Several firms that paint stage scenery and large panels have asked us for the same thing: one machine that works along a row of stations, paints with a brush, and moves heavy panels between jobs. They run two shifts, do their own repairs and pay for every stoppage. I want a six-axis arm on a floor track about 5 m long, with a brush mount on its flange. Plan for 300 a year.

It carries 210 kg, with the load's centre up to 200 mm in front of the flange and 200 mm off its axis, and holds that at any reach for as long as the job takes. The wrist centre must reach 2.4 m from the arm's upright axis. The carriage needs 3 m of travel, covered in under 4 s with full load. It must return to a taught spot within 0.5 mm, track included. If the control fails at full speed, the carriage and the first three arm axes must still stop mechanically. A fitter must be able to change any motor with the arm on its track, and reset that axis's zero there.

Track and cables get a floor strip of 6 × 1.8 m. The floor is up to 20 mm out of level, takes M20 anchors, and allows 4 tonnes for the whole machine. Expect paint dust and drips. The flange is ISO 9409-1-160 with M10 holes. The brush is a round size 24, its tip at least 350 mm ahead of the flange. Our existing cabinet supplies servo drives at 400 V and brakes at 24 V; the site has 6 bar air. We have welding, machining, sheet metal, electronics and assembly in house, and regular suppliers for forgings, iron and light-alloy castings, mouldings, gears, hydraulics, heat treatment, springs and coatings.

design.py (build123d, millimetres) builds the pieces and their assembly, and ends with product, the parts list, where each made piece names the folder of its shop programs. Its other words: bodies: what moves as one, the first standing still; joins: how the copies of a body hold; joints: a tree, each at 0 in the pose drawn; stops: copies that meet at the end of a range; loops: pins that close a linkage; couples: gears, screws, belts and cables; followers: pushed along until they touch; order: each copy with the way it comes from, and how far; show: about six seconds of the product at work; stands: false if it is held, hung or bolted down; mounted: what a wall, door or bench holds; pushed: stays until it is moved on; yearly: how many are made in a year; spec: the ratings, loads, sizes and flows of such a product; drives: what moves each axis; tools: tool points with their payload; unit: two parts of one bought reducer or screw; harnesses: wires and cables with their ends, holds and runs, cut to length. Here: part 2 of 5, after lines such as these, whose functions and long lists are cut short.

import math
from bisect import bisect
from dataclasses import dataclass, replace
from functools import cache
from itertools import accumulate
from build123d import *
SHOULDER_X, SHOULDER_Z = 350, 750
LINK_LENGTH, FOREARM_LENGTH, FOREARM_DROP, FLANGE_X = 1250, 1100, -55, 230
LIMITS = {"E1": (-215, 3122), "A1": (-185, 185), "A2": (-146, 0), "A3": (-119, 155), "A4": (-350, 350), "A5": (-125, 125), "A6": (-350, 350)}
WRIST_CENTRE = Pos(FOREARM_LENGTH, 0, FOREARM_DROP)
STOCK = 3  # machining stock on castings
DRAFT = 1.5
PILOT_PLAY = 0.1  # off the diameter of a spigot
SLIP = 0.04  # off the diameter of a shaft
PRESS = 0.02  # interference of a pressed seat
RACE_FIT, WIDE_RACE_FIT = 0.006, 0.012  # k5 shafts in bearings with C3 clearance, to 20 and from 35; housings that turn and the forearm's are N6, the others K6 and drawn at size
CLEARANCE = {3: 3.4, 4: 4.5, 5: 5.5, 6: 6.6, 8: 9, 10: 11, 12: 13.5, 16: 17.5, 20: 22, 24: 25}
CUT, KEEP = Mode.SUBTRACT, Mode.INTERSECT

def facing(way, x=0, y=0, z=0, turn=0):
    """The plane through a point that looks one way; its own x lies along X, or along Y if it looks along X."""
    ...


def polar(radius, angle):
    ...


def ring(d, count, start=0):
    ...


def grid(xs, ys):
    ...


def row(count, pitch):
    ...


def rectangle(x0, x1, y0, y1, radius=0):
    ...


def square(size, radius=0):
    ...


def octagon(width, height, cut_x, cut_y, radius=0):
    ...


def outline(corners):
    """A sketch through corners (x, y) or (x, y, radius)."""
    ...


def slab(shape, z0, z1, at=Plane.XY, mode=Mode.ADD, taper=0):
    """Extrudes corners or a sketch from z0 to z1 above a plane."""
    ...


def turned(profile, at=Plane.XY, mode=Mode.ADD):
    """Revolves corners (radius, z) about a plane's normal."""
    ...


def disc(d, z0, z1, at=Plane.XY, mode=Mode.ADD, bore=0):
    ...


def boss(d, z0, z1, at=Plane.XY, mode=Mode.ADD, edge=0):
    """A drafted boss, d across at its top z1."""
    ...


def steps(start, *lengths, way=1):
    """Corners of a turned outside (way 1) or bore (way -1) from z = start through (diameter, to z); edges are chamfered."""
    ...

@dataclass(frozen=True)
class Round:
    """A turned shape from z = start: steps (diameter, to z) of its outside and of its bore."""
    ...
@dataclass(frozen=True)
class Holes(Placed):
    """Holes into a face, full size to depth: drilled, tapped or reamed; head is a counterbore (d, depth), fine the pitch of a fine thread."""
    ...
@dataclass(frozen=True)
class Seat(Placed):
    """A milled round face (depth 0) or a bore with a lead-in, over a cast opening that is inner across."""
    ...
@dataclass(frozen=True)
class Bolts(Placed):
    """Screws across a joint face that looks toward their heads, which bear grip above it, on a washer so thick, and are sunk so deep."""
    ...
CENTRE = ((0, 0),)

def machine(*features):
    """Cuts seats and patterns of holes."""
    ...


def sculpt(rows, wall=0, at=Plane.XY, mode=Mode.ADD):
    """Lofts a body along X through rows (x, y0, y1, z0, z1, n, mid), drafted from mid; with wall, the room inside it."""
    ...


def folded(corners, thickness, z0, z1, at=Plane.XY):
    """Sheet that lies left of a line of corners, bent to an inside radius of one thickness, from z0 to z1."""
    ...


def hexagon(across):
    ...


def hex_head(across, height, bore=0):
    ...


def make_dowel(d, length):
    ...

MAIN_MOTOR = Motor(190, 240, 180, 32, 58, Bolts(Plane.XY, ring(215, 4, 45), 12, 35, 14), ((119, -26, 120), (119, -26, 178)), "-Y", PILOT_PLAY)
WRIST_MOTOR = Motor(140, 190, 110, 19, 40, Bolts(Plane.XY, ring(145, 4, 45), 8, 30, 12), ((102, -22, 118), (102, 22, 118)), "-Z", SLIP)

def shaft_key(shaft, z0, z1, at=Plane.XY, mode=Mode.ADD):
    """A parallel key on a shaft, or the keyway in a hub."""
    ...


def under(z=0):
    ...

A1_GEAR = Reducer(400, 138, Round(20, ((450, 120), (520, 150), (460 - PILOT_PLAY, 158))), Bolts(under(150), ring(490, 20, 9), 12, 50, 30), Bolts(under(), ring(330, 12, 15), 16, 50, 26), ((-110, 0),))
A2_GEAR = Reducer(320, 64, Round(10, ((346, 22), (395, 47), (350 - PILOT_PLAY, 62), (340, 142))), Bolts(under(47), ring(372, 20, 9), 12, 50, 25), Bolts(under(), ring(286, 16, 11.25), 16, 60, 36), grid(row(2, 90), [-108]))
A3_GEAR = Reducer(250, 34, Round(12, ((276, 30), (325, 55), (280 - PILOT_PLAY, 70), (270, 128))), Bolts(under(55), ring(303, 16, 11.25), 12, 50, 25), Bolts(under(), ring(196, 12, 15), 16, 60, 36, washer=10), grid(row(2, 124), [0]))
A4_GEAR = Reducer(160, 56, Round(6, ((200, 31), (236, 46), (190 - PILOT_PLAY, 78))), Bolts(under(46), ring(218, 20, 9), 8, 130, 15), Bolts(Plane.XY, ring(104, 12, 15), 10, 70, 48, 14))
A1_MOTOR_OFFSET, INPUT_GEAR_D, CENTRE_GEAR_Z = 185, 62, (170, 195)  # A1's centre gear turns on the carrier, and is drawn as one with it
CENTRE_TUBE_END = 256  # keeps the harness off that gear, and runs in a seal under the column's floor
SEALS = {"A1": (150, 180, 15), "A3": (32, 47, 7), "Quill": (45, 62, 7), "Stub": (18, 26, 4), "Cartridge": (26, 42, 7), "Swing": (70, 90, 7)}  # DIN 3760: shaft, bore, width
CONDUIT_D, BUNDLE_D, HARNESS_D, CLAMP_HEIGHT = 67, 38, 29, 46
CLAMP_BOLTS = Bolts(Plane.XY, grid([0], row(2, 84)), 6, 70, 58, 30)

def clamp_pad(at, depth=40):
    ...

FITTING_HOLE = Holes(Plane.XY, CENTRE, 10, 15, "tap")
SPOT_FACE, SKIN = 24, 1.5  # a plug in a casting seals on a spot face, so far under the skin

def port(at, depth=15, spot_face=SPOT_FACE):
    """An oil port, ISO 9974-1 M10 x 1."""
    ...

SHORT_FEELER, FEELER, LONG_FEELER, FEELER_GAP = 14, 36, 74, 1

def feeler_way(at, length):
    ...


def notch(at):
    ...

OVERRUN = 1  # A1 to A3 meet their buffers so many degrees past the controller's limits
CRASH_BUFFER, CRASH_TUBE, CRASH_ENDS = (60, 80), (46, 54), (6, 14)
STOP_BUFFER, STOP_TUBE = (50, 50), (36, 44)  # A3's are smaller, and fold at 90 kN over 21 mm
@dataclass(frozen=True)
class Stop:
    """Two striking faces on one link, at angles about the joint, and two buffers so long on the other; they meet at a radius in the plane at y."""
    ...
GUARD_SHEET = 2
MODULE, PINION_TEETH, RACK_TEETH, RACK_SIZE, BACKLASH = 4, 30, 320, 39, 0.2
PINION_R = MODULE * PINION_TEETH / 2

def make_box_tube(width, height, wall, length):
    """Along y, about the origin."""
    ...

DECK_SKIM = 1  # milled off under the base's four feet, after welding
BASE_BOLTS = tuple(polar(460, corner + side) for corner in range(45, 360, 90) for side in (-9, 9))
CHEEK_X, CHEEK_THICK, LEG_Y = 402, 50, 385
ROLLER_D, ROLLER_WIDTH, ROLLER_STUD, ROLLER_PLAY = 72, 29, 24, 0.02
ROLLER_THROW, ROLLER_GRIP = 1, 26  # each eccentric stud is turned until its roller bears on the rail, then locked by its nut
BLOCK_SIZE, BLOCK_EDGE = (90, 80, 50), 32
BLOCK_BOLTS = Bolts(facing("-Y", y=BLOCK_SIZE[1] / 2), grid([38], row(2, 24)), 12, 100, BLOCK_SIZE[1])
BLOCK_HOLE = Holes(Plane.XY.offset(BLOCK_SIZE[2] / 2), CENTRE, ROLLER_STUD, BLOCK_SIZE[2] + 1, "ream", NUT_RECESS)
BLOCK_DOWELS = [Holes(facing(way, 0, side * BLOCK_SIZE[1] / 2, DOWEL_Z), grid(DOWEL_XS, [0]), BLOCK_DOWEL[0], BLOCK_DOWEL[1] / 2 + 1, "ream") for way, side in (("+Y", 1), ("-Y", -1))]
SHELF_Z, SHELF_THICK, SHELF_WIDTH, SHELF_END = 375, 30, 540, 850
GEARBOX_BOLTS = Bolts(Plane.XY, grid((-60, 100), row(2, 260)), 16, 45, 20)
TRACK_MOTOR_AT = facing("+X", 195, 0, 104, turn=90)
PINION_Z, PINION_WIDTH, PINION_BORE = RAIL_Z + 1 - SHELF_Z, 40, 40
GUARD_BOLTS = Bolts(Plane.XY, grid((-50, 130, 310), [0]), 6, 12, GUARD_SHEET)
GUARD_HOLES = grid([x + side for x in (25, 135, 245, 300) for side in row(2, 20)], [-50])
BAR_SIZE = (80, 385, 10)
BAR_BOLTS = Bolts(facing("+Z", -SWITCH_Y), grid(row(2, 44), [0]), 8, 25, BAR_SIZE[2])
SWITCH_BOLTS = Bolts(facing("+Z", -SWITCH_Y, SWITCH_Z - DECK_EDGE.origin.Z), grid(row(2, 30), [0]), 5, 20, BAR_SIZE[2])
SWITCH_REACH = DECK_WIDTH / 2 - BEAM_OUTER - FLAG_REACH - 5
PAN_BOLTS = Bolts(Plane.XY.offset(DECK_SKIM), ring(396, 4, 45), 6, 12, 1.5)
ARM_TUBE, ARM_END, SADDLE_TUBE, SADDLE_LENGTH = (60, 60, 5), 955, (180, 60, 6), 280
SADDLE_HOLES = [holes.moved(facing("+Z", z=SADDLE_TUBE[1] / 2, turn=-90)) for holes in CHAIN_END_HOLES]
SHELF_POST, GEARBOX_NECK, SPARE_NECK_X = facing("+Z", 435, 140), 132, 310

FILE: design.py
def make_chain_arm():
    return make_box_tube(*ARM_TUBE, ARM_END - CHEEK_X - CHEEK_THICK)


def make_chain_saddle():
    with BuildPart() as part:
        add(make_box_tube(*SADDLE_TUBE, SADDLE_LENGTH))
        machine(*SADDLE_HOLES)
    return part.part


@cache
def make_roller_block():
    with BuildPart() as part:
        with Locations((-BLOCK_EDGE, 0)):
            Box(*BLOCK_SIZE, align=(Align.MIN, Align.CENTER, Align.CENTER))
        machine(BLOCK_HOLE, BLOCK_BOLTS.clear(), *BLOCK_DOWELS)
    return part.part


ROLLER_HEAD = Round(-ROLLER_WIDTH - 3, ((44, -ROLLER_WIDTH - 1.6), (30, -1.4), (44, 0)))
ROLLER_SHANK = Round(-1, ((ROLLER_STUD - 0.02, 24.5), (ROLLER_STUD, 49.5)))
ROLLER_RING = Round(-ROLLER_WIDTH - 1.5, ((ROLLER_D, -1.5),), ((30 + SLIP, -1.5),))


@cache
def make_follower_stud():
    with BuildPart() as part:
        turned(ROLLER_HEAD.profile(), facing("+Z", ROLLER_THROW))
        turned(ROLLER_SHANK.profile())
    return part.part


def make_side_guard():
    with BuildPart() as part:
        slab(rectangle(-80, 335, -168, 12, 6), 0, GUARD_SHEET)
        machine(GUARD_BOLTS.clear(), Holes(Plane.XY.offset(GUARD_SHEET), GUARD_HOLES, 9, GUARD_SHEET + 1))
    return part.part


def make_switch_bar():
    width, length, thick = BAR_SIZE
    with BuildPart() as part:
        slab(rectangle(-width / 2, width / 2, 15 - length, 15, 4), 0, thick, BAR_BOLTS.at)
        machine(BAR_BOLTS.clear(), SWITCH_BOLTS.clear())
    return part.part


def make_limit_switch():
    with BuildPart() as part:
        slab(rectangle(-22, 22, -20, 20, 4), -SWITCH_REACH, 0)
        disc(12, 20, 34, facing("-X", z=-25))
        machine(replace(SWITCH_BOLTS, at=Plane.XY).tapped())
    return part.part


def make_gearbox_case():
    with BuildPart() as part:
        slab(rectangle(-85, 125, -150, 150, 10), 0, GEARBOX_BOLTS.grip)
        slab(rectangle(-105, 125, -110, 110, 14), 12, 180)
        turned([(0, 180), (106, 180), (106, 194, 4), (0, 194)], facing("+Z", 6))
        disc(GEARBOX_NECK, -SHELF_THICK, 0)
        disc(170, -72, -20, TRACK_MOTOR_AT)
        slab(square(MAIN_MOTOR.size, 24), -32, 0, TRACK_MOTOR_AT)
        turned([(0, -2), (16, -2), (16, 7, 2), (10, 7), (9, 4), (0, 4)], facing("-X", -105, 0, 95))  # sight glass
        for way, y in (("+Y", 110), ("-Y", -110)):
            machine(Holes(facing(way, 10, y, 98), grid(row(2, 160), row(2, 120)), 12, 10))
        turned([(0, 0), (90, 0), (90, -4), (34, -4), (34, -146), (0, -146)], TRACK_MOTOR_AT, CUT)
        turned([(0, -40), (25, -40), (25, 30), (90, 30), (90, 72), (25, 72), (25, 170), (0, 170)], mode=CUT)
        machine(GEARBOX_BOLTS.clear(), MAIN_MOTOR.bolts.moved(TRACK_MOTOR_AT).tapped())
    return part.part


PINION_BOLT = Bolts(under(PINION_Z + 1), CENTRE, 12, 30, 5)


def make_gearbox_output():
    with BuildPart() as part:
        turned(Round(PINION_Z + 1, ((PINION_BORE - SLIP, PINION_Z + PINION_WIDTH), (50 - SLIP, 30.1), (176, 71.9), (50 - SLIP, 168))).profile())
        shaft_key(PINION_BORE, PINION_Z + 4, PINION_Z + PINION_WIDTH - 3)
        machine(PINION_BOLT.tapped())
    return part.part


def spur_gear(module, teeth, backlash=BACKLASH, clearance=0):
    """A sketch of involute teeth; one points along +x. clearance moves tip and root outward."""
    base, root, tip = module * teeth / 2 * math.cos(math.radians(20)), module * (teeth / 2 - 1.25) + clearance, module * (teeth / 2 + 1) + clearance

    def half(radius):
        rolled = math.acos(min(base / radius, 1))
        return math.degrees((math.pi / 2 - backlash / module) / teeth + math.tan(math.radians(20)) - math.radians(20) - math.tan(rolled) + rolled)

    foot = max(base, root)
    radii = [foot + (tip - foot) * k / 4 for k in range(5)]
    with BuildSketch() as sketch:
        with BuildLine():
            for k in range(teeth):
                at, after = 360 * k / teeth, 360 * (k + 1) / teeth
                for side in (-1, 1):
                    if root < base:
                        Line(polar(root, at + side * half(base)), polar(base, at + side * half(base)))
                    Spline(*[polar(r, at + side * half(r)) for r in radii])
                ThreePointArc(polar(tip, at - half(tip)), polar(tip, at), polar(tip, at + half(tip)))
                ThreePointArc(polar(root, at + half(foot)), polar(root, (at + after) / 2), polar(root, after - half(foot)))
        make_face()
    return sketch.sketch


PINION_BLANK = Round(0, ((2 * (PINION_R + MODULE), PINION_WIDTH),), ((PINION_BORE, PINION_WIDTH),))


def make_pinion():
    with BuildPart() as part:
        slab(spur_gear(MODULE, PINION_TEETH), 0, PINION_WIDTH)
        turned([(0, 0), *steps(0, *PINION_BLANK.bore, way=-1), (0, PINION_WIDTH)], mode=CUT)
        shaft_key(PINION_BORE, 0, PINION_WIDTH, mode=CUT)
    return part.part


# ---------------------------------------------------------------- base (its frame: A1 on the deck)
BASE_D, BASE_FLATS, BASE_FOOT, BASE_PAD = 1000, 924, 40, 4
A1_AT = facing("+Z", z=155)
BOX_X, BOX_Z = 465, 102
BOX_AT = facing("+X", BOX_X, 0, BOX_Z)
BOX_BOLTS = Bolts(Plane.XY, grid((-110, 110), (-62, -18)), 8, 20, 8)
SKIRT_FOOT, SKIRT_TOP, SKIRT_SHEET = (426, 116), (392, 326), 1.5
SKIRT_LEAN = math.degrees(math.atan2(SKIRT_FOOT[0] - SKIRT_TOP[0], SKIRT_TOP[1] - SKIRT_FOOT[1]))
SKIRT_FLANK = Pos(SKIRT_FOOT[0], 0, SKIRT_FOOT[1]) * Rot(0, 90 - SKIRT_LEAN, 0)
SKIRT_BOLTS = [Bolts(Plane(Rot(0, 0, turn) * SKIRT_FLANK), ((-12, 0),), 5, 12, SKIRT_SHEET) for turn in range(45, 360, 90)]
STRAPS_AT = [Rot(0, 0, turn) * SKIRT_FLANK * Pos(-105, 0) for turn in (65, 115)]
STRAP_BOLTS = Bolts(Plane.XY, grid((-40, -16), row(2, 16)), 5, 12, SKIRT_SHEET)
BASE_DRAINS = Holes(facing("+Z", z=114), ring(680, 4, 45), 9, 24)
BASE_SEATS = [Seat(A1_AT.offset(6), 450, inner=394), Seat(A1_AT, A1_GEAR.carrier_d, inner=120), Seat(A1_AT.offset(6), A1_GEAR.carrier_d, 6, 394)]
# A1 turns more than once round, so its stop trails: the column's lug throws a lever over onto one of two buffers
LEVER_AT, LEVER_LENGTH, LEVER_SIZE, LEVER_PIN, CRADLE_TOP = facing("-X", -296, 0, 156), 165, 40, (25, 80), 214
LEVER_SHIM = (LEVER_PIN[0] + PILOT_PLAY, 35, 2)  # chosen to suit the cast cheeks
STOP_LUG_THICK, STOP_LUG_FACE = 30, 50  # at a stop the lug's face stands so far beside the lever's pin
STOP_LUG_Z = A1_AT.origin.Z + A1_GEAR.case_bolts.at.origin.Z - A1_GEAR.case_bolts.grip - STOP_LUG_THICK
STOP_LUG_BOLTS = replace(A1_GEAR.case_bolts, spots=A1_GEAR.case_bolts.spots[:3] + A1_GEAR.case_bolts.spots[-3:], length=80, grip=A1_GEAR.case_bolts.grip + STOP_LUG_THICK)
STOP_LUG_HOLES = replace(STOP_LUG_BOLTS, at=under(STOP_LUG_THICK), grip=STOP_LUG_THICK).clear()
LEVER_RISE = STOP_LUG_Z - LEVER_AT.origin.Z
LEVER_LEAN = math.degrees(math.atan2(STOP_LUG_FACE, LEVER_RISE) + math.asin(LEVER_SIZE / 2 / math.hypot(STOP_LUG_FACE, LEVER_RISE)))
LEVER_ENDS = [LEVER_AT.location * Rot(0, 0, side * LEVER_LEAN - 90) for side in (1, -1)]
LEVER_SEATS = [Plane(at * facing(way, 100).offset(LEVER_SIZE / 2 + CRASH_BUFFER[1]).location * Rot(180, 0, 0)) for at, way in zip(LEVER_ENDS, ("+Y", "-Y"))]
LEVER_HOLE = Holes(Plane.XY.offset(LEVER_SIZE / 2), CENTRE, LEVER_PIN[0] + 0.5, LEVER_SIZE + 1)
A1_GAUGE = facing("+Z", *polar(342, -66), 436)
POST_AT = facing("+Z", A1_GAUGE.origin.X, A1_GAUGE.origin.Y, 126)
BASE_RESTS = [polar(350, angle) for angle in (54, 126, 234, 324)]  # it lies on these while its feet are milled
NOTCH_POST = Round(-20, ((16 + 2 * PRESS, 0), (25, A1_GAUGE.origin.Z - FEELER - FEELER_GAP - POST_AT.origin.Z)))
# A1's oil is let out through a hose, at a capped valve in the base's rim
A1_DRAIN, DRAIN_VALVE_AT = facing("-Z", *A1_GEAR.oil_ways[0], 134 + SKIN), facing("+Y", 0, BASE_FLATS / 2, 40)
ELBOW_MOUTH, VALVE_TAIL, DRAIN_HOSE = facing("-Y", 0, -26, 16), 62, 8
# The harness passes A1 in a plastic liner, which is pressed into the base, and its loop lies in a pan that lines the deck's opening
LINER_SEAT, LINER_PLAY, LINER_BORE, LINER_LIP, ACETAL_PRESS = Seat(A1_AT, 130, 22, 124), 2, 120, 3, 0.2
LINER = Round(-26, ((LINER_SEAT.d + ACETAL_PRESS, 0), (A1_GEAR.bore - LINER_PLAY, CENTRE_TUBE_END - 1)), ((LINER_BORE, CENTRE_TUBE_END - 1),))
PAN_FLOOR, PAN_MOUTH, PAN_RIM, PAN_DEPTH, PAN_SHEET, PAN_BENDS, PAN_DRAIN = 280, 346, 420, 130, PAN_BOLTS.grip, (30, 8), 10
BASE_FITTINGS = [port(A1_DRAIN, 22), port(DRAIN_VALVE_AT, 15, 0), Holes(DRAIN_VALVE_AT, CENTRE, 8.5, VALVE_TAIL - 6), Holes(POST_AT, CENTRE, 16, 21, "ream"), Holes(LEVER_AT.offset(44), CENTRE, LEVER_PIN[0], 88, "ream"), *[FITTING_HOLE.moved(at) for at in LEVER_SEATS]]
BASE_UNDER = Seat(under(A1_AT.origin.Z - A1_GEAR.carrier_bolts.grip), 366, inner=280)
BASE_HOLES = Holes(facing("+Z", z=BASE_FOOT), BASE_BOLTS, CLEARANCE[24], BASE_FOOT + 4, head=(48, 0))


@cache
def base_body():
    with BuildPart() as cradle:
        slab(rectangle(-31, 31, -198, 198, 8), 0, -106, facing("+Z", LEVER_AT.origin.X, 0, CRADLE_TOP), taper=-2)
        slab([(seat.from_local_coords((x, 0)).Y, seat.from_local_coords((x, 0)).Z) for seat, xs in zip(LEVER_SEATS, ((-120, 90), (90, -120))) for x in xs], -400, -200, facing("+X"), CUT)
        for x in row(2, 64):
            slab(rectangle(-8, 8, -30, 30, 6), 0, -78, facing("+Z", LEVER_AT.origin.X + x, 0, 186), taper=-2)
    with BuildPart() as part:
        turned([(60, 134, 4), (140, 134), (143, 126), (180, 126), (184, 134), (196, 134, 6), (236, 94, 20), (395, 94, 20), (424, BASE_PAD), (BASE_D / 2, BASE_PAD), (BASE_D / 2 - 2, 62, 20), (448, 114, 8),
                (SKIRT_FOOT[0] + 0.2, 114), (SKIRT_FOOT[0] - 4.3, 142), (402, 142), (398, 114, 6), (250, 114, 14), (220, 164), (197, 164), (196, 158), (62, 158)])
        slab(square(BASE_FLATS), BASE_PAD, 170, mode=KEEP, taper=DRAFT)
        for turn in range(45, 360, 90):
            slab([(430, -104, 24), (520, -150), (520, 150), (430, 104, 24)], BASE_FOOT + 2, 130, facing("+Z", turn=turn), CUT, -DRAFT)
            slab(rectangle(428, 482, -104, 104, 12), BASE_PAD, -STOCK, facing("+Z", turn=turn), taper=10)
        slab(rectangle(432, BOX_X + STOCK + 2, -135, 135, 10), BASE_PAD, 110, taper=DRAFT)
        add(cradle.part)
        boss(34, -16, 0, POST_AT, edge=2)
        for x, y in BASE_RESTS:
            boss(28, -104, 0, facing("+Z", x, y, CRADLE_TOP))
    return part.part


@cache
def base_rooms():
    """The cables' tunnel from the connector box, and pockets in the rim's heavy places."""
    with BuildPart() as part:
        slab(rectangle(-62, 62, 22, 90, 16), 370, 520, facing("+X"))
        for x, y in (*ring(908, 4, 23.5), *ring(908, 4, -23.5)):
            boss(46, 0, 70, facing("+Z", x, y), edge=16)
    return part.solids()


def make_base():
    with BuildPart() as part:
        add(base_body())
        add(base_rooms(), mode=CUT)
        slab(square(BASE_D), -STOCK, 0, mode=CUT)
        slab(square(400), 0, 10, BOX_AT, CUT)
        machine(*BASE_SEATS, LINER_SEAT, BASE_UNDER, BASE_DRAINS, BASE_HOLES, A1_GEAR.carrier_bolts.moved(A1_AT).clear(), BOX_BOLTS.moved(BOX_AT).tapped(), *BASE_FITTINGS, *[b.tapped() for b in SKIRT_BOLTS])
    return part.part


def make_lever_pin():
    return make_dowel(LEVER_PIN[0] + 2 * PRESS, LEVER_PIN[1])


def make_stop_lever():
    with BuildPart() as part:
        with BuildSketch(), Locations((LEVER_LENGTH / 2, 0)):
            SlotCenterToCenter(LEVER_LENGTH, LEVER_SIZE)
        extrude(amount=LEVER_SIZE / 2, both=True)
        machine(LEVER_HOLE)
    return part.part


def make_stop_lug():
    """Its finger tapers, so that it lies flat on the lever at either stop."""
    past = math.radians(LIMITS["A1"][1] + OVERRUN - 180)
    root, tip = [(STOP_LUG_FACE - x * math.sin(past)) / math.cos(past) for x in (250, 324)]
    with BuildPart() as part:
        with BuildSketch() as sketch:
            Circle(270)
            Circle(227, mode=CUT)
            Polygon((0, 0), polar(500, -50), polar(500, 50), align=None, mode=KEEP)
            Polygon((250, -root), (324, -tip), (324, tip), (250, root), align=None)
            fillet(sketch.vertices(), 6)
        extrude(amount=STOP_LUG_THICK)
        machine(STOP_LUG_HOLES)
    return part.part


def make_notch_post():
    with BuildPart() as part:
        turned(NOTCH_POST.profile())
        machine(notch(Plane.XY.offset(NOTCH_POST.end)))
    return part.part


def make_cable_sleeve(shape, lip):
    """A turned tube whose mouths are rounded."""
    r = shape.bore[0][0] / 2
    with BuildPart() as part:
        turned([*steps(shape.start, *shape.outside), (r, shape.end, lip), (r, shape.start, lip)])
    return part.part


def make_cable_liner():
    return make_cable_sleeve(LINER, LINER_LIP)


def make_cable_pan():
    top, floor, mouth = DECK_SKIM + PAN_SHEET, PAN_FLOOR / 2, PAN_MOUTH / 2
    out = PAN_SHEET * math.tan(math.atan2(PAN_DEPTH, mouth - floor) / 2)
    with BuildPart() as part:
        turned([(PAN_DRAIN / 2, top - PAN_DEPTH), (floor, top - PAN_DEPTH, PAN_BENDS[0]), (mouth, top, PAN_BENDS[1]), (PAN_RIM / 2, top), (PAN_RIM / 2, DECK_SKIM),
                (mouth + out, DECK_SKIM, PAN_BENDS[1] - PAN_SHEET), (floor + out, DECK_SKIM - PAN_DEPTH, PAN_BENDS[0] + PAN_SHEET), (PAN_DRAIN / 2, DECK_SKIM - PAN_DEPTH)])
        machine(PAN_BOLTS.clear())
    return part.part


def make_drain_elbow():
    with BuildPart() as part:
        hex_head(14, 6)
        turned(Round(-10, ((10, 1), (14, 24))).profile())
        disc(13, ELBOW_MOUTH.origin.Y, 0, ELBOW_MOUTH)
    return part.part


def make_drain_valve():
    with BuildPart() as part:
        hex_head(17, 6)
        turned(Round(-VALVE_TAIL, ((DRAIN_HOSE, -10), (10, 1), (12, 8), (16, 18))).profile())
    return part.part


SKIRT_MOUTH, SKIRT_BEND = 720, 8
SKIRT_HOLES = [*[bolts.clear() for bolts in SKIRT_BOLTS], *[STRAP_BOLTS.moved(at).clear() for at in STRAPS_AT]]


def make_base_cover():
    (r0, z0), (r1, z1) = SKIRT_FOOT, SKIRT_TOP
    out, up = polar(SKIRT_SHEET, SKIRT_LEAN)
    with BuildPart() as part:
        turned([(r0, z0), (r0 + out, z0 + up), (r1 + SKIRT_SHEET * math.tan(math.radians(45 - SKIRT_LEAN / 2)), z1 + SKIRT_SHEET, SKIRT_BEND + SKIRT_SHEET),
                (SKIRT_MOUTH / 2, z1 + SKIRT_SHEET), (SKIRT_MOUTH / 2, z1), (r1, z1, SKIRT_BEND)])
        machine(*SKIRT_HOLES)
    return part.part


def make_seam_strap():
    with BuildPart() as part:
        slab(rectangle(-95, 95, -16, 16, 3), 0, SKIRT_SHEET)
        machine(STRAP_BOLTS.clear())
    return part.part


# ---------------------------------------------------------------- connector box: its back on z = 0, x along the track
BOX_SIDES, BOX_HEIGHT, BOX_DEPTH, BOX_WALL, BOX_DIVIDE, LID_SHEET = (-215, 275), 174, 112, 7, 72, 3
BOX_BAYS = ((BOX_SIDES[0], BOX_DIVIDE), (BOX_DIVIDE, BOX_SIDES[1]))
PANEL_BOLTS, LID_BOLTS = [Bolts(Plane.XY.offset(BOX_DEPTH), grid((x0 + 12, x1 - 12), row(2, BOX_HEIGHT - 24)), 5, 16, LID_SHEET) for x0, x1 in BOX_BAYS]
BOARD_SIZE, BOARD_SHEET, BOARD_X, BOARD_POST = (150, 110), 1.6, 176, 24
BOARD_HOLES = grid(row(2, 138), row(2, 98))
BOARD_AT = facing("+Z", BOARD_X, 4, BOARD_POST)
BOARD_BOLTS = Bolts(BOARD_AT, BOARD_HOLES, 3, 8, BOARD_SHEET)
POWER_AT, DATA_AT, TRACK_AT, TOOL_AT, AIR_AT = [facing("+Z", x, y, BOX_DEPTH + LID_SHEET) for x, y in ((-160, 0), (150, 50), (215, 50), (10, -40), (-40, -40))]
POWER_BOLTS = Bolts(Plane.XY, grid(row(2, 32), row(2, 130)), 4, 12, 5)  # size 24B bulkhead housing
POWER_WINDOW = rectangle(-17.5, 17.5, -56, 56, 3)
ROUND_SOCKET_HOLE, AIR_HOLE = 20, 12
EARTH_BOLT = Bolts(facing("+Z", -100, 45, BOARD_POST), CENTRE, 6, 12, 1)
# The harness is clipped to a tongue, which is then pushed into the base's tunnel and screwed on from the open box
TONGUE = [(BOX_X + BOX_BOLTS.grip, 118), (BOX_X + BOX_BOLTS.grip, 74), (372, 74)]
TONGUE_BOLTS = Bolts(facing("+Z", 0, 6, BOX_BOLTS.grip), grid(row(2, 40), [0]), 5, 10, 3)
TONGUE_CLIP = facing("-Z", 384, -18, TONGUE[2][1] - TONGUE_BOLTS.grip)


@cache
def box_body():
    with BuildPart() as part:
        slab(rectangle(*BOX_SIDES, -BOX_HEIGHT / 2, BOX_HEIGHT / 2, 12), BOX_DEPTH + STOCK, -STOCK, taper=DRAFT)
        for x0, x1 in BOX_BAYS:
            bay = octagon(x1 - x0 - 2 * BOX_WALL, BOX_HEIGHT - 2 * BOX_WALL, 20, 20, 8)
            slab(bay, BOX_DEPTH + STOCK, BOX_BOLTS.grip, facing("+Z", (x0 + x1) / 2), CUT, DRAFT)
        for x, y in BOARD_HOLES:
            boss(10, 4, BOARD_POST + 2, facing("+Z", BOARD_X + x, BOARD_AT.origin.Y + y))
        boss(16, -20, 2, EARTH_BOLT.at)
        slab(rectangle(-58, 58, -74, -14, 16), -STOCK, 12, mode=CUT, taper=-3)
        slab([(-46, 40, 10), (46, 40, 10), (52, BOX_DEPTH + 4), (-52, BOX_DEPTH + 4)], BOX_DIVIDE - 14, BOX_DIVIDE + 14, facing("+X"), CUT)
    return part.part


BOX_POSTS = [replace(BOARD_BOLTS.tapped(), head=(12, 0)), replace(EARTH_BOLT.tapped(), head=(18, 0))]


def make_connector_box():
    with BuildPart() as part:
        add(box_body())
        slab(square(600), 0, BOX_DEPTH, mode=KEEP)
        machine(BOX_BOLTS.clear(), PANEL_BOLTS.tapped(), LID_BOLTS.tapped(), TONGUE_BOLTS.tapped(BOX_BOLTS.grip), *BOX_POSTS)
    return part.part


def socket_thread(at, d):
    return Holes(at, CENTRE, d + 0.5, LID_SHEET + 1)


def make_connector_panel():
    with BuildPart() as part:
        slab(rectangle(BOX_SIDES[0], BOX_DIVIDE - 0.5, -BOX_HEIGHT / 2, BOX_HEIGHT / 2, 10), BOX_DEPTH, BOX_DEPTH + LID_SHEET)
        slab(POWER_WINDOW, -LID_SHEET, 0, POWER_AT, CUT)
        machine(PANEL_BOLTS.clear(), POWER_BOLTS.moved(POWER_AT).through(LID_SHEET), socket_thread(TOOL_AT, ROUND_SOCKET_HOLE), socket_thread(AIR_AT, AIR_HOLE))
    return part.part


def make_board_lid():
    with BuildPart() as part:
        slab(rectangle(BOX_DIVIDE + 0.5, BOX_SIDES[1], -BOX_HEIGHT / 2, BOX_HEIGHT / 2, 10), BOX_DEPTH, BOX_DEPTH + LID_SHEET)
        machine(LID_BOLTS.clear(), *[socket_thread(at, ROUND_SOCKET_HOLE) for at in (DATA_AT, TRACK_AT)])
    return part.part


def make_resolver_board():
    with BuildPart() as part:
        slab(rectangle(-BOARD_SIZE[0] / 2, BOARD_SIZE[0] / 2, -BOARD_SIZE[1] / 2, BOARD_SIZE[1] / 2), 0, BOARD_SHEET)
        machine(Holes(Plane.XY.offset(BOARD_SHEET), BOARD_HOLES, 3.2, 3))
    return part.part


def make_power_socket():
    with BuildPart() as part:
        slab(rectangle(-22, 22, -70, 70, 4), 0, POWER_BOLTS.grip)
        slab(rectangle(-21, 21, -59, 59, 4), 0, 28)
        slab(rectangle(-17, 17, -55, 55, 3), -10, 0)
        slab(rectangle(-17, 17, -55, 55, 3), 14, 28, mode=CUT)
        machine(POWER_BOLTS.clear())
    return part.part


POWER_GLAND = (0, 92, 70)


def make_power_plug():
    with BuildPart() as part:
        slab(rectangle(-17, 17, -55, 55, 3), 14, 28)
        slab([(-60, 28), (60, 28), (60, 104, 8), (-20, 104, 20), (-60, 70, 20)], -21.5, 21.5, facing("+X"))
        gland = facing("+Y", z=POWER_GLAND[2])
        slab(hexagon(36), 60, 76, gland)
        disc(34, 76, POWER_GLAND[1], gland)
    return part.part


@cache
def make_bulkhead(d):
    """A round socket or air coupling that a nut holds in a panel."""
    with BuildPart() as part:
        hex_head(d + 7, 5)
        turned(Round(-14, ((d, 1), (d + 3, 22))).profile())
    return part.part


@cache
def make_bulkhead_nut(d):
    with BuildPart() as part:
        hex_head(d + 6, 5, d)
    return part.part


# ---------------------------------------------------------------- rotating column
DISC_D, DISC_Z, BARREL_R, BARREL_Y = 890, (331, 430), 240, -30
TRUNNION = Vector(-350, -230, 655)
YOKE_WIDTH, LUG_GAP, LUG_THICK, TRUNNION_D = 230, 3, 50, 40
LUG_PAD, BUSH_PLAY = (56, 1.5), 0.3  # the yoke's bushes run between two milled pads
LUG_PADS = [facing(way, TRUNNION.X, TRUNNION.Y + side * (YOKE_WIDTH / 2 + LUG_GAP - LUG_PAD[1]), TRUNNION.Z) for way, side in (("-Y", 1), ("+Y", -1))]
TOWER = [(-415, 340), (340, 340), (684, 779, 240), (344, 1085, 240), (-31, 722, 330), (-415, 714, 70)]  # seen from the link arm's side
TOWER_TAPER, TOWER_WALL, TOWER_EDGE, FLANK_R, FLANK_Y = 5, 15, 28, 1500, 338
WEB_AT = Plane(Pos(0, -25, 0) * Rot(0, 0, 6) * facing("-Y").location)
WEB = [(-412, 400), (280, 400), (280, 984), (185, 972, 150), (-40, 805, 500), (-250, 722, 200), (-412, 712, 66)]
TUB = [(-345, -62, 20), (240, -0.5), (240, 400), (-345, 400)]
MOTOR_WINDOW = [(-200, -165, 50), (170, -165, 165), (170, 170, 168), (-150, 170, 140), (-200, -20, 200)]
A1_SEAT = under(A1_AT.origin.Z + A1_GEAR.case_bolts.at.origin.Z)
A1_MOTOR_AT = facing("+Z", *polar(A1_MOTOR_OFFSET, 128), 440, turn=90)
CABLE_WAY, CABLE_WAY_D, CABLE_BUSH_LIP = (18, 24), 80, 6
CABLE_SEAT = Seat(facing("-Z", *CABLE_WAY, 412), CABLE_WAY_D, 20, CABLE_WAY_D - 2 * STOCK)
CABLE_BUSH = Round(-17, ((CABLE_WAY_D + ACETAL_PRESS, 0), (90, 6)), ((64, 6),))
A2_AT = facing("-Y", SHOULDER_X, 10, SHOULDER_Z)
A2_MOTOR_AT = facing("+Y", SHOULDER_X, A2_AT.origin.Y + A2_GEAR.carrier_bolts.grip, SHOULDER_Z, turn=180)
COLUMN_CLAMPS = [Plane(Rot(0, 0, turn) * facing("+X", DISC_D / 2 + 3, 0, 392).location) for turn in (90, 25, -32)]
HOOD_BOLTS = Bolts(facing("-X", -420, 0, 0), grid((-10, 190), [-630]), 6, 16, 2)
GUIDE_BOLTS = Bolts(facing("+Z", 0, 0, 440), grid([82], (8, 40)), 8, 20, 3)
FLANK_PADS = [*[facing("+Y", x, 343, 485) for x in (50, -100)], Plane((-335, 309, 460), x_dir=(*polar(1, 12), 0), z_dir=(*polar(1, 102), 0))]
POCKET_BOLT = Bolts(Plane.XY, CENTRE, 16, 25, 6, washer=6)  # blanks a hole for the fork-lift pockets
A1_FILLER, A1_SEAL_AT = facing("+Z", -190, 0, DISC_Z[1] - SKIN), under(395)
# A2 is filled through one plug until oil stands in the other, at 4/5 of its height; it drains through the upright link arm's plug.
A2_PLUGS = [facing("+Y", SHOULDER_X + x, A2_MOTOR_AT.origin.Y, SHOULDER_Z - y) for x, y in A2_GEAR.oil_ways]
A2_STOP, A2_GAUGE_R, A2_GAUGE_ANGLE = Stop("A2", -76, 265, (47, 270), CRASH_BUFFER[1], -1, (SHOULDER_X, SHOULDER_Z)), 226, 278
A2_NOTCH = Plane(facing("-Y", SHOULDER_X, BARREL_Y, SHOULDER_Z, A2_GAUGE_ANGLE + 90).location * Pos(A2_GAUGE_R, 0))
COLUMN_DRAINS = Holes(facing("+Z", z=DISC_Z[1]), ((100, -320), *grid([-300], range(-20, 221, 30))), 9, 24)
COLUMN_BOSSES = [(80, facing("+Z", SHOULDER_X, 30, 1000)), (40, facing("+Z", 236, 196, 950)), (30, facing("+Z", -372, 228, 680))]
WEB_BOSS = facing("+Y", 157, -4, 930)
TOP_BOLTS = Bolts(facing("+Z", 220, -14, 984), grid(row(2, 30), [0]), 6, 12, 3)
WEB_HOLES = Holes(A2_AT.offset(-6), ring(136, 16), 9, 22)  # to screw the casting down by

TRUNNION_HOLE = Holes(facing("-Y", TRUNNION.X, TRUNNION.Y - YOKE_WIDTH / 2 - LUG_GAP - LUG_THICK, TRUNNION.Z), CENTRE, TRUNNION_D, YOKE_WIDTH + 2 * (LUG_GAP + LUG_THICK) + 1)
TRUNNION_LOCKS = Holes(facing("+Z", TRUNNION.X, TRUNNION.Y, TRUNNION.Z + 62), grid([0], row(2, YOKE_WIDTH + 2 * LUG_GAP + LUG_THICK)), 10, 46, "tap")
COLUMN_CUTS = {
    "-Z": [Seat(A1_SEAT, 540, inner=454), Seat(A1_SEAT, 460, 10, 454), Seat(A1_SEAL_AT, 210, inner=174), Seat(A1_SEAL_AT, *SEALS["A1"][1:], 174), CABLE_SEAT, A1_GEAR.case_bolts.moved(A1_AT).tapped()],
    "+Z": [Seat(A1_MOTOR_AT, 262, inner=100), Seat(A1_MOTOR_AT, MAIN_MOTOR.spigot, 4, 100), MAIN_MOTOR.bolts.moved(A1_MOTOR_AT).tapped()],
    "-Y": [Seat(A2_AT.offset(5), 350, inner=314), Seat(A2_AT, A2_GEAR.carrier_d, inner=160), Seat(A2_AT.offset(5), A2_GEAR.carrier_d, 5, 314)],
    "+Y": [Seat(A2_MOTOR_AT, 322, inner=160), Seat(A2_MOTOR_AT, MAIN_MOTOR.spigot, 4, 160), MAIN_MOTOR.bolts.moved(A2_MOTOR_AT).tapped(), A2_GEAR.carrier_bolts.moved(A2_AT).clear()],
}
COLUMN_HOLES = [TRUNNION_HOLE, TRUNNION_LOCKS, HOOD_BOLTS.tapped(), GUIDE_BOLTS.tapped(), TOP_BOLTS.tapped(), Holes(WEB_BOSS, CENTRE, 8, 12, "tap"), *[CLAMP_BOLTS.moved(at).tapped() for at in COLUMN_CLAMPS],
                *[POCKET_BOLT.moved(at).tapped(23) for at in FLANK_PADS[:2]], Holes(FLANK_PADS[2], grid([0], (-45, -90)), 8, 12, "tap"),
                port(A1_FILLER, 20), *[port(at, A2_GEAR.carrier_bolts.grip + 2, 0) for at in A2_PLUGS], *[FITTING_HOLE.moved(at) for at in (*A2_STOP.seats(), A1_GAUGE)], feeler_way(A1_GAUGE, FEELER), notch(A2_NOTCH)]


def flank(inset):
    """Keeps what lies inside the tower's curved left side."""
    disc(2 * (FLANK_R - inset), 300, 1200, facing("+Z", -20, FLANK_Y - FLANK_R), KEEP)


def a2_stop_blocks(mode=Mode.ADD):
    A2_STOP.lugs([(-31, 0), (31, 0), (22, 64, 10), (-46, 64, 10)], 24, 31 - A2_STOP.y, mode)


def tower(wall=0):
    """The tower that carries A2, or with wall the room inside it."""
    side = offset(outline(TOWER), -wall, mode=Mode.PRIVATE) if wall else outline(TOWER)
    with BuildPart() as part:
        loft([facing("-Y", y=y) * offset(side, (BARREL_Y - y) * math.tan(math.radians(TOWER_TAPER)), mode=Mode.PRIVATE) for y in (-80, 360)], ruled=True)
        flank(wall)
        fillet(part.faces().sort_by_distance((-20, 400, 550))[0].edges().filter_by(lambda edge: edge.center().Z > 400), TOWER_EDGE - wall)
    return part.part


@cache
def column_body():
    lug = -TRUNNION.Y + YOKE_WIDTH / 2 + LUG_GAP
    with BuildPart() as part:
        add(tower())
        slab([(-430, -78), (30, BARREL_Y), (620, BARREL_Y), (620, 400), (-430, 400)], 405, 1100, mode=KEEP)
        slab(WEB, 0, 22, WEB_AT)
        turned([(0, DISC_Z[0]), (DISC_D / 2, DISC_Z[0]), (DISC_D / 2 - 4, DISC_Z[1], 22), (0, DISC_Z[1])])
        boss(531, A1_SEAT.origin.Z - DISC_Z[0], STOCK, A1_SEAT)
        # the counterbalance swings between two lugs, over a saddle
        slab([(-400, 365, 60), (-60, 365), (-60, 425), (-130, 450, 80), (-345, 775, 60), (-450, 455, 70)], lug, lug + LUG_THICK, facing("-Y"))
        slab([(-410, 368, 30), (-200, 368), (-200, 426), (-440, 426, 8)], 50, lug + 10, facing("-Y"))
        disc(124, lug - YOKE_WIDTH - 2 * LUG_GAP - LUG_THICK, lug - YOKE_WIDTH - 2 * LUG_GAP, facing("-Y", TRUNNION.X, 0, TRUNNION.Z))
        for at in LUG_PADS:
            disc(LUG_PAD[0], -LUG_GAP, STOCK, at)
        slab(rectangle(-30, 210, -642, -618, 8), 0, -34, HOOD_BOLTS.at)
        for at in COLUMN_CLAMPS:
            clamp_pad(at, 24)
        slab(rectangle(-50, 50, -35, 35, 10), 0, -12, facing("-Y", 0, -DISC_D / 2 - 2, 370), taper=-5)  # a pad to lie on in the mill
        for at in FLANK_PADS:
            slab(rectangle(-26, 26, -190, 30 if at in FLANK_PADS[:2] else -10, 25), 0, -26, at, taper=-10)
            boss(26, -4, 2, at.shift_origin(at.from_local_coords((0, -164))), edge=1.5)
        boss(40, -22, 0, A1_GAUGE, edge=3)
        for d, at in (*COLUMN_BOSSES, (24, WEB_BOSS)):
            boss(d, -22, 0, at, edge=3)
        slab(rectangle(-26, 26, -11, 11, 6), 0, -30, TOP_BOLTS.at, taper=-3)
        a2_stop_blocks()
    return part.part


@cache
def column_rooms():
    """The tub with the A2 motor's recess, the reducer's shroud, and the room under the disc."""
    axis = facing("+Y", SHOULDER_X, 0, SHOULDER_Z)
    with BuildPart() as barrel:
        turned([(BARREL_R - 19, -40), (BARREL_R - 4, -40), (BARREL_R - 4, 150, 300), (BARREL_R - 28, 350), (BARREL_R - 43, 350), (BARREL_R - 19, 150, 300)], axis)
        slab(rectangle(0, 270, -50, 360), 690, 1100, mode=KEEP)
    with BuildPart() as pocket:
        slab(TUB, DISC_Z[1], 1100)
        flank(24)
        turned([(0, -70), (BARREL_R - 10, -70), (BARREL_R - 10, 150), (BARREL_R - 34, 350), (0, 350)], axis, CUT)
    with BuildPart() as tub:
        add(tower(TOWER_WALL))
        slab([(-420, -58), (100, -8), (140, 30), (620, 30), (620, 400), (-420, 400)], DISC_Z[1], 1000, mode=KEEP)
        add(pocket.part)
        add(barrel.part, mode=CUT)
        slab(MOTOR_WINDOW, -360, -170, facing("-Y", SHOULDER_X, 0, SHOULDER_Z))
        slab(rectangle(-10, 190, DISC_Z[1] + 4, 600, 30), -440, -340, facing("+X"))
        boss(316, -30, STOCK, A2_MOTOR_AT, CUT)
        boss(256, -20, STOCK, A1_MOTOR_AT, CUT)
        slab(rectangle(66, 100, -8, 56, 10), -20, 0, GUIDE_BOLTS.at, CUT)
        turned([(0, -50), (45, -50), (45, -10), (79, -10), (84, 10), (0, 10)], A2_MOTOR_AT)
        disc(68, -40, 0, TRUNNION_HOLE.at.offset(1 - TRUNNION_HOLE.depth))
    with BuildPart() as shroud:
        turned([(0, 16), (79, 16), (82, 7), (157, 7), (157, 2), (170, 2), (174, 10), (206, 10, 6), (208, -32), (258, -32), (258, -90), (0, -90)], axis)
        a2_stop_blocks(CUT)
    with BuildPart() as cellar:
        turned([(0, 290), (227, 290), (227, 412, 12), (103, 412), (101, 392), (87, 392), (87, 412), (0, 412)])
        turned([(268, 290), (DISC_D / 2 - 15, 290), (DISC_D / 2 - 18, 415, 12), (248, 415, 10), (250, 360, 10), (266, 345, 10)])
        disc(100, -50, 10, A1_MOTOR_AT)
        disc(CABLE_SEAT.inner, 400, 450, facing("+Z", *CABLE_WAY))
    return [tub.part, shroud.part, cellar.part]


@cache
def column_casting():
    with BuildPart() as part:
        add(column_body())
        for room in column_rooms():
            add(room, mode=CUT)
    return part.part


def make_column():
    with BuildPart() as part:
        add(column_casting())
        machine(COLUMN_DRAINS, WEB_HOLES, *sum(COLUMN_CUTS.values(), []), *[Seat(at, LUG_PAD[0] + 2) for at in LUG_PADS], *COLUMN_HOLES)
    return part.part


def make_cable_bush():
    return make_cable_sleeve(CABLE_BUSH, CABLE_BUSH_LIP)


HOOD_SHEET = 2
HOOD = [(-420, 644), (-420, 610), (-490, 484), (-490, 345)]
HOOD_CLAMP = facing("+X", HOOD[2][0], 262, 420)


def make_cable_hood():
    with BuildPart() as part:
        folded(HOOD[::-1], HOOD_SHEET, -285, 45, facing("-Y"))
        machine(HOOD_BOLTS.clear(), CLAMP_BOLTS.moved(HOOD_CLAMP).through(HOOD_SHEET))
    return part.part


HOOD_CHEEK = [(HOOD[2][0] - HOOD_SHEET, 245), (HOOD[2][0] - HOOD_SHEET, 288), (-396, 288)]
TOP_BRACKET = [(75, 938), (122, 938), (183, TOP_BOLTS.at.origin.Z), (246, TOP_BOLTS.at.origin.Z)]


def make_hood_cheek():
    """Closes the hood's side; the conduit lies in its slot."""
    (back, _), _, (front, _) = HOOD_CHEEK
    x, _, z = HOOD_CLAMP.offset(CLAMP_HEIGHT).origin
    with BuildPart() as part:
        folded(HOOD_CHEEK, HOOD_SHEET, HOOD[3][1], HOOD[1][1])
        with BuildSketch(Plane.XZ):
            Polygon((back - 4, 480), (back + 4, 480), HOOD[1], (back - 4, HOOD[1][1]), align=None)
            SlotCenterPoint((front, z), (x, z), CONDUIT_D + 5)
        extrude(amount=-300, mode=CUT)
        machine(CLAMP_BOLTS.moved(HOOD_CLAMP).through(2 * HOOD_SHEET))
    return part.part


def make_top_bracket():
    with BuildPart() as part:
        folded(TOP_BRACKET, TOP_BOLTS.grip, -26, 26, facing("-Y", y=TOP_BOLTS.at.origin.Y))
        machine(TOP_BOLTS.clear())
    return part.part


# ---------------------------------------------------------------- link arm (its frame: A2 at the origin, z toward its back)
LINK_PARTING, LINK_WALL, LINK_OUTER = 222, 16, 305
HUB_R, HUB_BACK, ELBOW_R = 210, 165, 151
EYE = Vector(-27, TRUNNION.Y, 200)
EYE_R, EYE_SLOT, EYE_PIN_D, EYE_COLLAR_D = 48, 52, 35, 46
# x, front, back, inner and outer side (toward -y), fullness, parting
LINK_ROWS = [(-40, -178, 190, 75, 270, 4, LINK_PARTING), (20, -200, 232, 55, 296, 5, LINK_PARTING), (110, -202, 185, 52, 304, 5, LINK_PARTING), (210, -196, 132, 62, 305, 5, LINK_PARTING), (340, -186, 106, 84, 305, 5, LINK_PARTING),
             (600, -168, 100, 122, 305, 5, LINK_PARTING), (900, -150, 106, 158, 305, 5, LINK_PARTING), (1080, -144, 118, 182, 303, 5, LINK_PARTING), (1200, -144, 134, 190, 300, 5, LINK_PARTING), (1270, -140, 138, 192, 298, 5, LINK_PARTING)]
A2_CASE_AT = facing("-Y", y=A2_AT.origin.Y)
A2_SEAT = facing("+Y", y=A2_AT.origin.Y - A2_GEAR.case_bolts.at.origin.Z)
A3_AT = facing("+Y", y=-185)
A3_SEAT = facing("+Y", LINK_LENGTH, A3_AT.origin.Y)
LINK_CLAMPS = [facing("-Y", x, -LINK_OUTER - 4, z, turn=5) for x, z in ((300, -55), (780, -13))]
LINK_WINDOWS = [(facing("+Y", 800, -LINK_PARTING, -18), 46), (facing("-Y", 430, -LINK_PARTING, -48), 70)]
SCOOP_AT = facing("-Y", -130, 0, -15)
# With the link arm upright, the first two drain A2 and A3, and the third is A3's level plug
LINK_PLUGS = [facing("-Y", -165, SKIN - HUB_BACK, 0), *[facing("-Y", LINK_LENGTH + x, A3_AT.origin.Y - 22 + SKIN, 0) for x, _ in A3_GEAR.oil_ways]]
LINK_VENTS = [Holes(facing("-Y", x, y, 0), CENTRE, 9, 29) for x, y in ((-110, -HUB_BACK), (LINK_LENGTH, A3_AT.origin.Y - 22))]  # to screw the casting down by
A2_GAUGE = Plane(facing("-Y", y=BARREL_Y - FEELER_GAP - LONG_FEELER, turn=A2_GAUGE_ANGLE).location * Pos(A2_GAUGE_R, 0))
A3_STOP, A3_GAUGE = Stop("A3", -141, 202, (156, 174), STOP_BUFFER[1]), facing("+Y", 115, -81, -280)
A3_NOTCH = facing("+Y", LINK_LENGTH + A3_GAUGE.origin.Z, A3_GAUGE.origin.Y - FEELER - FEELER_GAP, -A3_GAUGE.origin.X)
CLAMP_RING = (166, 224)  # spreads the A3 carrier screws' 1500 kN over the casting, at 105 MPa
# The eye pin's collar clamps the bearing's ball and a spacer against a milled pad, so the eye stands 6 clear of both cast cheeks
EYE_PAD, EYE_PAD_D = facing("-Y", EYE.X, EYE.Y + EYE_SLOT / 2 - 2, EYE.Z), 42
EYE_HOLE = Holes(facing("-Y", EYE.X, -LINK_OUTER, EYE.Z), CENTRE, EYE_PIN_D, 135, "ream")
EYE_BOLT = Bolts(EYE_HOLE.at.offset(-EYE_HOLE.depth), CENTRE, 12, 160, 129, 12)
LINK_CUTS = {
    "+Y": [Seat(A2_SEAT, 2 * HUB_R + 4, inner=344), Seat(A2_SEAT, 350, 17, 344), Seat(A3_SEAT.offset(5), 2 * ELBOW_R - 14, inner=244), Seat(A3_SEAT, A3_GEAR.carrier_d, inner=120), Seat(A3_SEAT.offset(5), A3_GEAR.carrier_d, 5, 244)],
    "-Y": [Seat(facing("-Y", LINK_LENGTH, A3_AT.origin.Y - A3_GEAR.carrier_bolts.grip + A3_GEAR.carrier_bolts.washer), 228, inner=160), Seat(EYE_HOLE.at, 76),
           Seat(EYE_HOLE.at, EYE_COLLAR_D, 50, EYE_COLLAR_D - 2 * STOCK), Seat(EYE_PAD, EYE_PAD_D + 2), *[Seat(at, SPOT_FACE + 2) for at in LINK_PLUGS]],
}
LINK_HOLES = [A2_GEAR.case_bolts.moved(A2_CASE_AT).tapped(), A3_GEAR.carrier_bolts.moved(A3_SEAT).clear(), EYE_HOLE, EYE_BOLT.tapped(),
              *[CLAMP_BOLTS.moved(at).tapped() for at in LINK_CLAMPS], FITTING_HOLE.moved(A2_GAUGE), feeler_way(A2_GAUGE, 60), notch(A3_NOTCH), *[port(at, 26) for at in LINK_PLUGS]]


def barrel(radius, z0, mid, z1, at, edge=0):
    """A hub that is widest at the parting, mid."""
    slope = math.tan(math.radians(DRAFT))
    turned([(0, z0), (radius - slope * (mid - z0), z0), (radius, mid), (radius - slope * (z1 - mid), z1, edge), (0, z1)], at)


@cache
def link_body():
    with BuildPart() as part:
        sculpt(LINK_ROWS, at=Plane.XZ)
        turned([(0, -A2_SEAT.origin.Y - STOCK), (HUB_R - 4, -A2_SEAT.origin.Y - STOCK), (HUB_R, HUB_BACK, 14), (0, HUB_BACK)], Plane.XZ)
        barrel(ELBOW_R, 184, LINK_PARTING, LINK_OUTER, facing("-Y", LINK_LENGTH), 14)
        boss(2 * ELBOW_R - 22, -6, 5 + STOCK, A3_SEAT)
        barrel(EYE_R, 118, LINK_PARTING, LINK_OUTER - 3, facing("-Y", EYE.X, 0, EYE.Z), 8)
        boss(70, -10, STOCK, EYE_HOLE.at)
        for at in LINK_CLAMPS:
            clamp_pad(at, 14)
        A2_STOP.strikers([(-80, 0), (29, 0, 4), (29, 34, 16), (-105, 110)], 46, -A2_GAUGE.origin.Y)
        A3_STOP.block(114, 190, facing("-Y", LINK_LENGTH))
        boss(36, -68, 0, A3_NOTCH, edge=6)
    return part.part


@cache
def link_rooms():
    """The hollow, the A2 reducer's cup, the scoop and slot for the counterbalance's rod, and the recesses at the elbow."""
    with BuildPart() as hollow:
        sculpt(LINK_ROWS, LINK_WALL, Plane.XZ)
        slab([(0, -200), (1170, -200), (1170, 200), (96, 200), (0, 142)], 0, LINK_OUTER, Plane.XZ, KEEP)
        slab([(-2, 148), (70, 156), (66, 192), (4, 207, 8)], HUB_BACK - 2, 184, Plane.XZ)
        turned([(0, 0), (135, 0), (222, 320), (0, 320)], SCOOP_AT, CUT)
        disc(2 * ELBOW_R - 22, 0, LINK_OUTER, facing("-Y", LINK_LENGTH), CUT)
        disc(2 * HUB_R - 14, 0, HUB_BACK, Plane.XZ, CUT)
        for at, d in LINK_WINDOWS:
            boss(d - 2, 0, 130, at)
    with BuildPart() as cup:
        turned([(0, 20), (172, 20), (172, 147), (0, 147)], Plane.XZ)
    with BuildPart() as scoop:
        turned([(0, HUB_BACK), (165, HUB_BACK, 30), (205, 320), (0, 320)], SCOOP_AT)
        slab([(-140, -47), (40, -47, 30), (170, -24), (170, 80), (-140, 80)], -EYE_SLOT / 2, EYE_SLOT / 2, facing("-Y", *EYE, turn=25))
        boss(EYE_PAD_D, -4, STOCK, EYE_PAD, CUT)
        disc(EYE_PIN_D - 2 * STOCK, 2 - EYE_HOLE.depth, 0, EYE_HOLE.at)
        disc(EYE_COLLAR_D - 2 * STOCK, -LINK_OUTER - EYE.Y, 15, EYE_HOLE.at)
    with BuildPart() as recess:
        turned([(0, 207), (76, 207), (82, 214), (111, 214), (113, 209), (121, 209), (126, 320), (0, 320)], facing("-Y", LINK_LENGTH))
    with BuildPart() as register:
        turned([(0, -4), (58, -4), (62, STOCK), (121, STOCK), (122, 12), (0, 12)], A3_SEAT)
    return [hollow.part, cup.part, scoop.part, recess.part, register.part]


@cache
def link_casting():
    with BuildPart() as part:
        add(link_body())
        for room in link_rooms():
            add(room, mode=CUT)
    return part.part


def make_link_arm():
    with BuildPart() as part:
        add(link_casting())
        machine(*sum(LINK_CUTS.values(), []), *LINK_VENTS, *LINK_HOLES)
    return part.part


def make_clamp_ring():
    bolts = A3_GEAR.carrier_bolts
    with BuildPart() as part:
        disc(CLAMP_RING[1], 0, bolts.washer, bore=CLAMP_RING[0])
        machine(bolts.through(bolts.washer))
    return part.part


def make_window_plug():
    with BuildPart() as part:
        boss(LINK_WINDOWS[0][1] + 1.4, 60, 72)
    return part.part


# ---------------------------------------------------------------- forearm (its frame: A3 at the origin)
FOREARM_BACK, FOREARM_FRONT, FOREARM_WALL, TUBE_D, MOTOR_PITCH, MOTOR_PLATE = -170, 640, 12, 236, 160, 20
# x, underside, top, left and right side, fullness, parting
FOREARM_ROWS = [(-160, -298, 188, -98, 98, 6, 0), (-60, -284, 188, -98, 100, 5.5, 0), (60, -252, 176, -98, 106, 4.5, 0), (220, -216, 122, -108, 114, 3.2, 0),
                (400, -190, 76, -117, 117, 2.3, 0), (540, -174, 63, -117, 117, 2, 0), (615, -171, 61, -116, 116, 2, 0)]
BACK_AT, FRONT_AT = facing("-X", FOREARM_BACK, 0, FOREARM_DROP), facing("+X", FOREARM_FRONT, 0, FOREARM_DROP)
BACK_OUTLINE = rectangle(-102, 102, -248, 248, 36)
PLATE_BOLTS = Bolts(Plane.XY, grid(row(2, 172), row(2, 90)), 10, 40, MOTOR_PLATE + 2, washer=2)
PLATES_AT = [*[BACK_AT.location * Rot(0, 0, turn) * Pos(0, MOTOR_PITCH) for turn in (180, 0)], BACK_AT.location]
PLATE_DOWEL = (8, 24)  # two centre the A6 motor's plate on the bulkhead's bore; each side is reamed in the set-up of its bore
PLATE_DOWELS = Holes(Plane.XY, grid(row(2, 172), [0]), PLATE_DOWEL[0], PLATE_DOWEL[1] / 2, "ream")
SHAFT_AT = facing("+X", z=FOREARM_DROP)
BULKHEAD_AT = facing("-X", -108, 0, FOREARM_DROP)
A3_CASE_SEAT = facing("-Y", y=A3_AT.origin.Y + A3_GEAR.case_bolts.at.origin.Z)
A3_MOTOR_AT = facing("+Y", y=104, turn=180)
NECK_END, FORK_FLANGE_LENGTH = facing("-X", -283), 36
A4_AT = NECK_END.offset(FORK_FLANGE_LENGTH)
A4_CASE_AT = Plane(WRIST_CENTRE * A4_AT.location)
HOUSING_LENGTH = A4_CASE_AT.origin.X - A4_GEAR.case_bolts.at.origin.Z - FOREARM_FRONT
FOREARM_CLAMP = facing("+Z", 370, -20, 100, turn=118)
MEDIA_BOLTS = Bolts(facing("+Y", 375, 122, FOREARM_DROP), grid([0], row(2, 70)), 8, 20, 3)
TIE_POST_AT = facing("+Y", -130, MEDIA_BOLTS.at.origin.Y, 130)
FOREARM_VENTS = [Holes(BULKHEAD_AT, ((20, 78), (20, -78)), 9, 30), Holes(facing("+Y", y=105), ((-40, 165), (60, 165)), 9, 35), Holes(facing("-Y", y=-116), ((-40, -165), (60, -165)), 9, 46)]
FOREARM_CUTS = {
    "-X": [Seat(BULKHEAD_AT, 96, inner=62), Seat(BULKHEAD_AT, 72 - WIDE_RACE_FIT, 24, 62), PLATE_DOWELS.moved(BACK_AT), *[PLATE_BOLTS.moved(at).tapped() for at in PLATES_AT]],
    "+X": [Seat(FRONT_AT, TUBE_D + 8, inner=184), Seat(FRONT_AT, 190, 7, 184), replace(A4_GEAR.case_bolts, at=FRONT_AT, grip=A4_GEAR.case_bolts.grip + HOUSING_LENGTH).tapped()],
    "-Y": [Seat(A3_CASE_SEAT, 340, inner=274), Seat(A3_CASE_SEAT, 280, 17, 274), A3_GEAR.case_bolts.moved(A3_AT).tapped()],
    "+Y": [Seat(A3_MOTOR_AT, 264, inner=100), Seat(A3_MOTOR_AT, MAIN_MOTOR.spigot, 4, 100), MAIN_MOTOR.bolts.moved(A3_MOTOR_AT).tapped()],
}
KEEPER_BOLTS = Bolts(BULKHEAD_AT, ring(81, 3), 4, 12, 1)  # their washers keep the pair of bearings in
FOREARM_HOLES = [KEEPER_BOLTS.tapped(), CLAMP_BOLTS.moved(FOREARM_CLAMP).tapped(), MEDIA_BOLTS.tapped(28), *[FITTING_HOLE.moved(at) for at in (*A3_STOP.seats(), A3_GAUGE, TIE_POST_AT)], feeler_way(A3_GAUGE, FEELER)]


@cache
def forearm_body():
    with BuildPart() as part:
        sculpt(FOREARM_ROWS, at=Plane.XZ)
        slab(BACK_OUTLINE, -26, STOCK, BACK_AT)
        disc(TUBE_D + 2, -38, STOCK, FRONT_AT)
        boss(330, -110, STOCK, A3_CASE_SEAT)
        boss(256, -40, STOCK, A3_MOTOR_AT)
        clamp_pad(FOREARM_CLAMP, 52)
        slab(rectangle(-18, 18, -55, 55, 16), 0, -22, MEDIA_BOLTS.at, taper=-5)
        A3_STOP.lugs([(-26, 0), (28, 0, 4), (28, 44, 14), (-10, 86), (-26, 86)], 60, 168)
        A3_STOP.lugs([(-70, 2), (-20, 2), (-20, 67), (-70, 67)], 62, 124)
        slab([(78, -130), (92, -302, 20), (138, -302, 20), (170, -130)], -A3_GAUGE.origin.Y, 110, Plane.XZ)
        for x, y in FOREARM_VENTS[1].spots:
            boss(28, -14, 0, Plane(FOREARM_VENTS[1].at.location * Pos(x, y)), edge=2)
        boss(24, -44, 0, TIE_POST_AT, edge=2)
    return part.part


@cache
def forearm_rooms():
    """One hollow, with a bulkhead behind A3 for the wrist shafts' bearing."""
    with BuildPart() as hollow:
        sculpt(FOREARM_ROWS, FOREARM_WALL, Plane.XZ)
        slab(square(700), -140, 606, SHAFT_AT, KEEP)
        slab(square(700), -18, -4, BULKHEAD_AT, CUT)
        boss(90, -30, STOCK, BULKHEAD_AT, CUT)
        disc(250, -32, 0, A3_MOTOR_AT, CUT)
        disc(62, -40, 10, BULKHEAD_AT)
        slab(rectangle(-66, 66, -218, 218, 30), -40, 30, BACK_AT)
        disc(184, -60, 30, FRONT_AT)
        disc(274, -78, 30, A3_CASE_SEAT)
        disc(100, -50, 30, A3_MOTOR_AT)
    return [hollow.part]


@cache
def forearm_casting():
    with BuildPart() as part:
        add(forearm_body())
        add(forearm_rooms(), mode=CUT)
    return part.part


def make_forearm():
    with BuildPart() as part:
        add(forearm_casting())
        slab(square(600), 0, 10, BACK_AT, CUT)
        machine(*FOREARM_VENTS, *sum(FOREARM_CUTS.values(), []), *FOREARM_HOLES)
    return part.part


WRIST_MOTOR_SEATS = [facing("+Z", 0, y, MOTOR_PLATE) for y in (-MOTOR_PITCH, MOTOR_PITCH, 0)]  # A4 on top, A5 below, A6 in line
WRIST_MOTORS_AT = [BACK_AT.location * at.location for at in WRIST_MOTOR_SEATS]
PLATE_HALF, SLIDE_GAP, SLIDE_TRAVEL = 76, 4, 6  # the outer motors stand on slotted slides, which tension their belts
PLATE_OUTLINE = [(x, math.copysign(PLATE_HALF, y), 2) for x, y, _ in BACK_OUTLINE]
SLIDE_OUTLINE = [(x, y - MOTOR_PITCH, radius) if y > 0 else (x, PLATE_HALF + SLIDE_GAP - MOTOR_PITCH, 2) for x, y, radius in BACK_OUTLINE]
MOTOR_BORE, MOTOR_HOLES = Seat(WRIST_MOTOR_SEATS[2], WRIST_MOTOR.spigot, MOTOR_PLATE), WRIST_MOTOR.bolts.moved(WRIST_MOTOR_SEATS[2]).tapped(MOTOR_PLATE)
MOTOR_DOWEL, SLOTTED_DOWEL = [replace(PLATE_DOWELS, at=MOTOR_BORE.at, spots=(xy,), depth=MOTOR_PLATE + 0.5) for xy in PLATE_DOWELS.spots]
DOWEL_SLOT = (1, PLATE_DOWEL[0] + SLIP)  # between its ends' centres, and wide: the second dowel only clocks the plate, in a slot that points at the first


def make_motor_plate():
    with BuildPart() as part:
        slab(PLATE_OUTLINE, 0, MOTOR_PLATE)
        with BuildSketch(), Locations(*SLOTTED_DOWEL.spots):
            SlotCenterToCenter(*DOWEL_SLOT)
        extrude(amount=MOTOR_PLATE, mode=CUT)
        machine(MOTOR_BORE, MOTOR_DOWEL, MOTOR_HOLES, PLATE_BOLTS.clear())
    return part.part


def make_motor_slide():
    with BuildPart() as part:
        slab(SLIDE_OUTLINE, 0, MOTOR_PLATE)
        with BuildSketch(), Locations(*PLATE_BOLTS.spots):
            SlotCenterToCenter(SLIDE_TRAVEL, CLEARANCE[PLATE_BOLTS.d], rotation=90)
        extrude(amount=MOTOR_PLATE, mode=CUT)
        machine(MOTOR_BORE, MOTOR_HOLES)
    return part.part


def make_dust_strip():
    with BuildPart() as part:
        slab(rectangle(-100, 100, PLATE_HALF, PLATE_HALF + SLIDE_GAP), 0, MOTOR_PLATE)
    return part.part


WRIST_HOUSING = Round(-6, ((190 - PILOT_PLAY, 0), (TUBE_D, HOUSING_LENGTH)), ((176, HOUSING_LENGTH - 34), (190, HOUSING_LENGTH)))
HOUSING_HOLES = Holes(Plane.XY.offset(HOUSING_LENGTH), A4_GEAR.case_bolts.spots, CLEARANCE[8], HOUSING_LENGTH + 1)
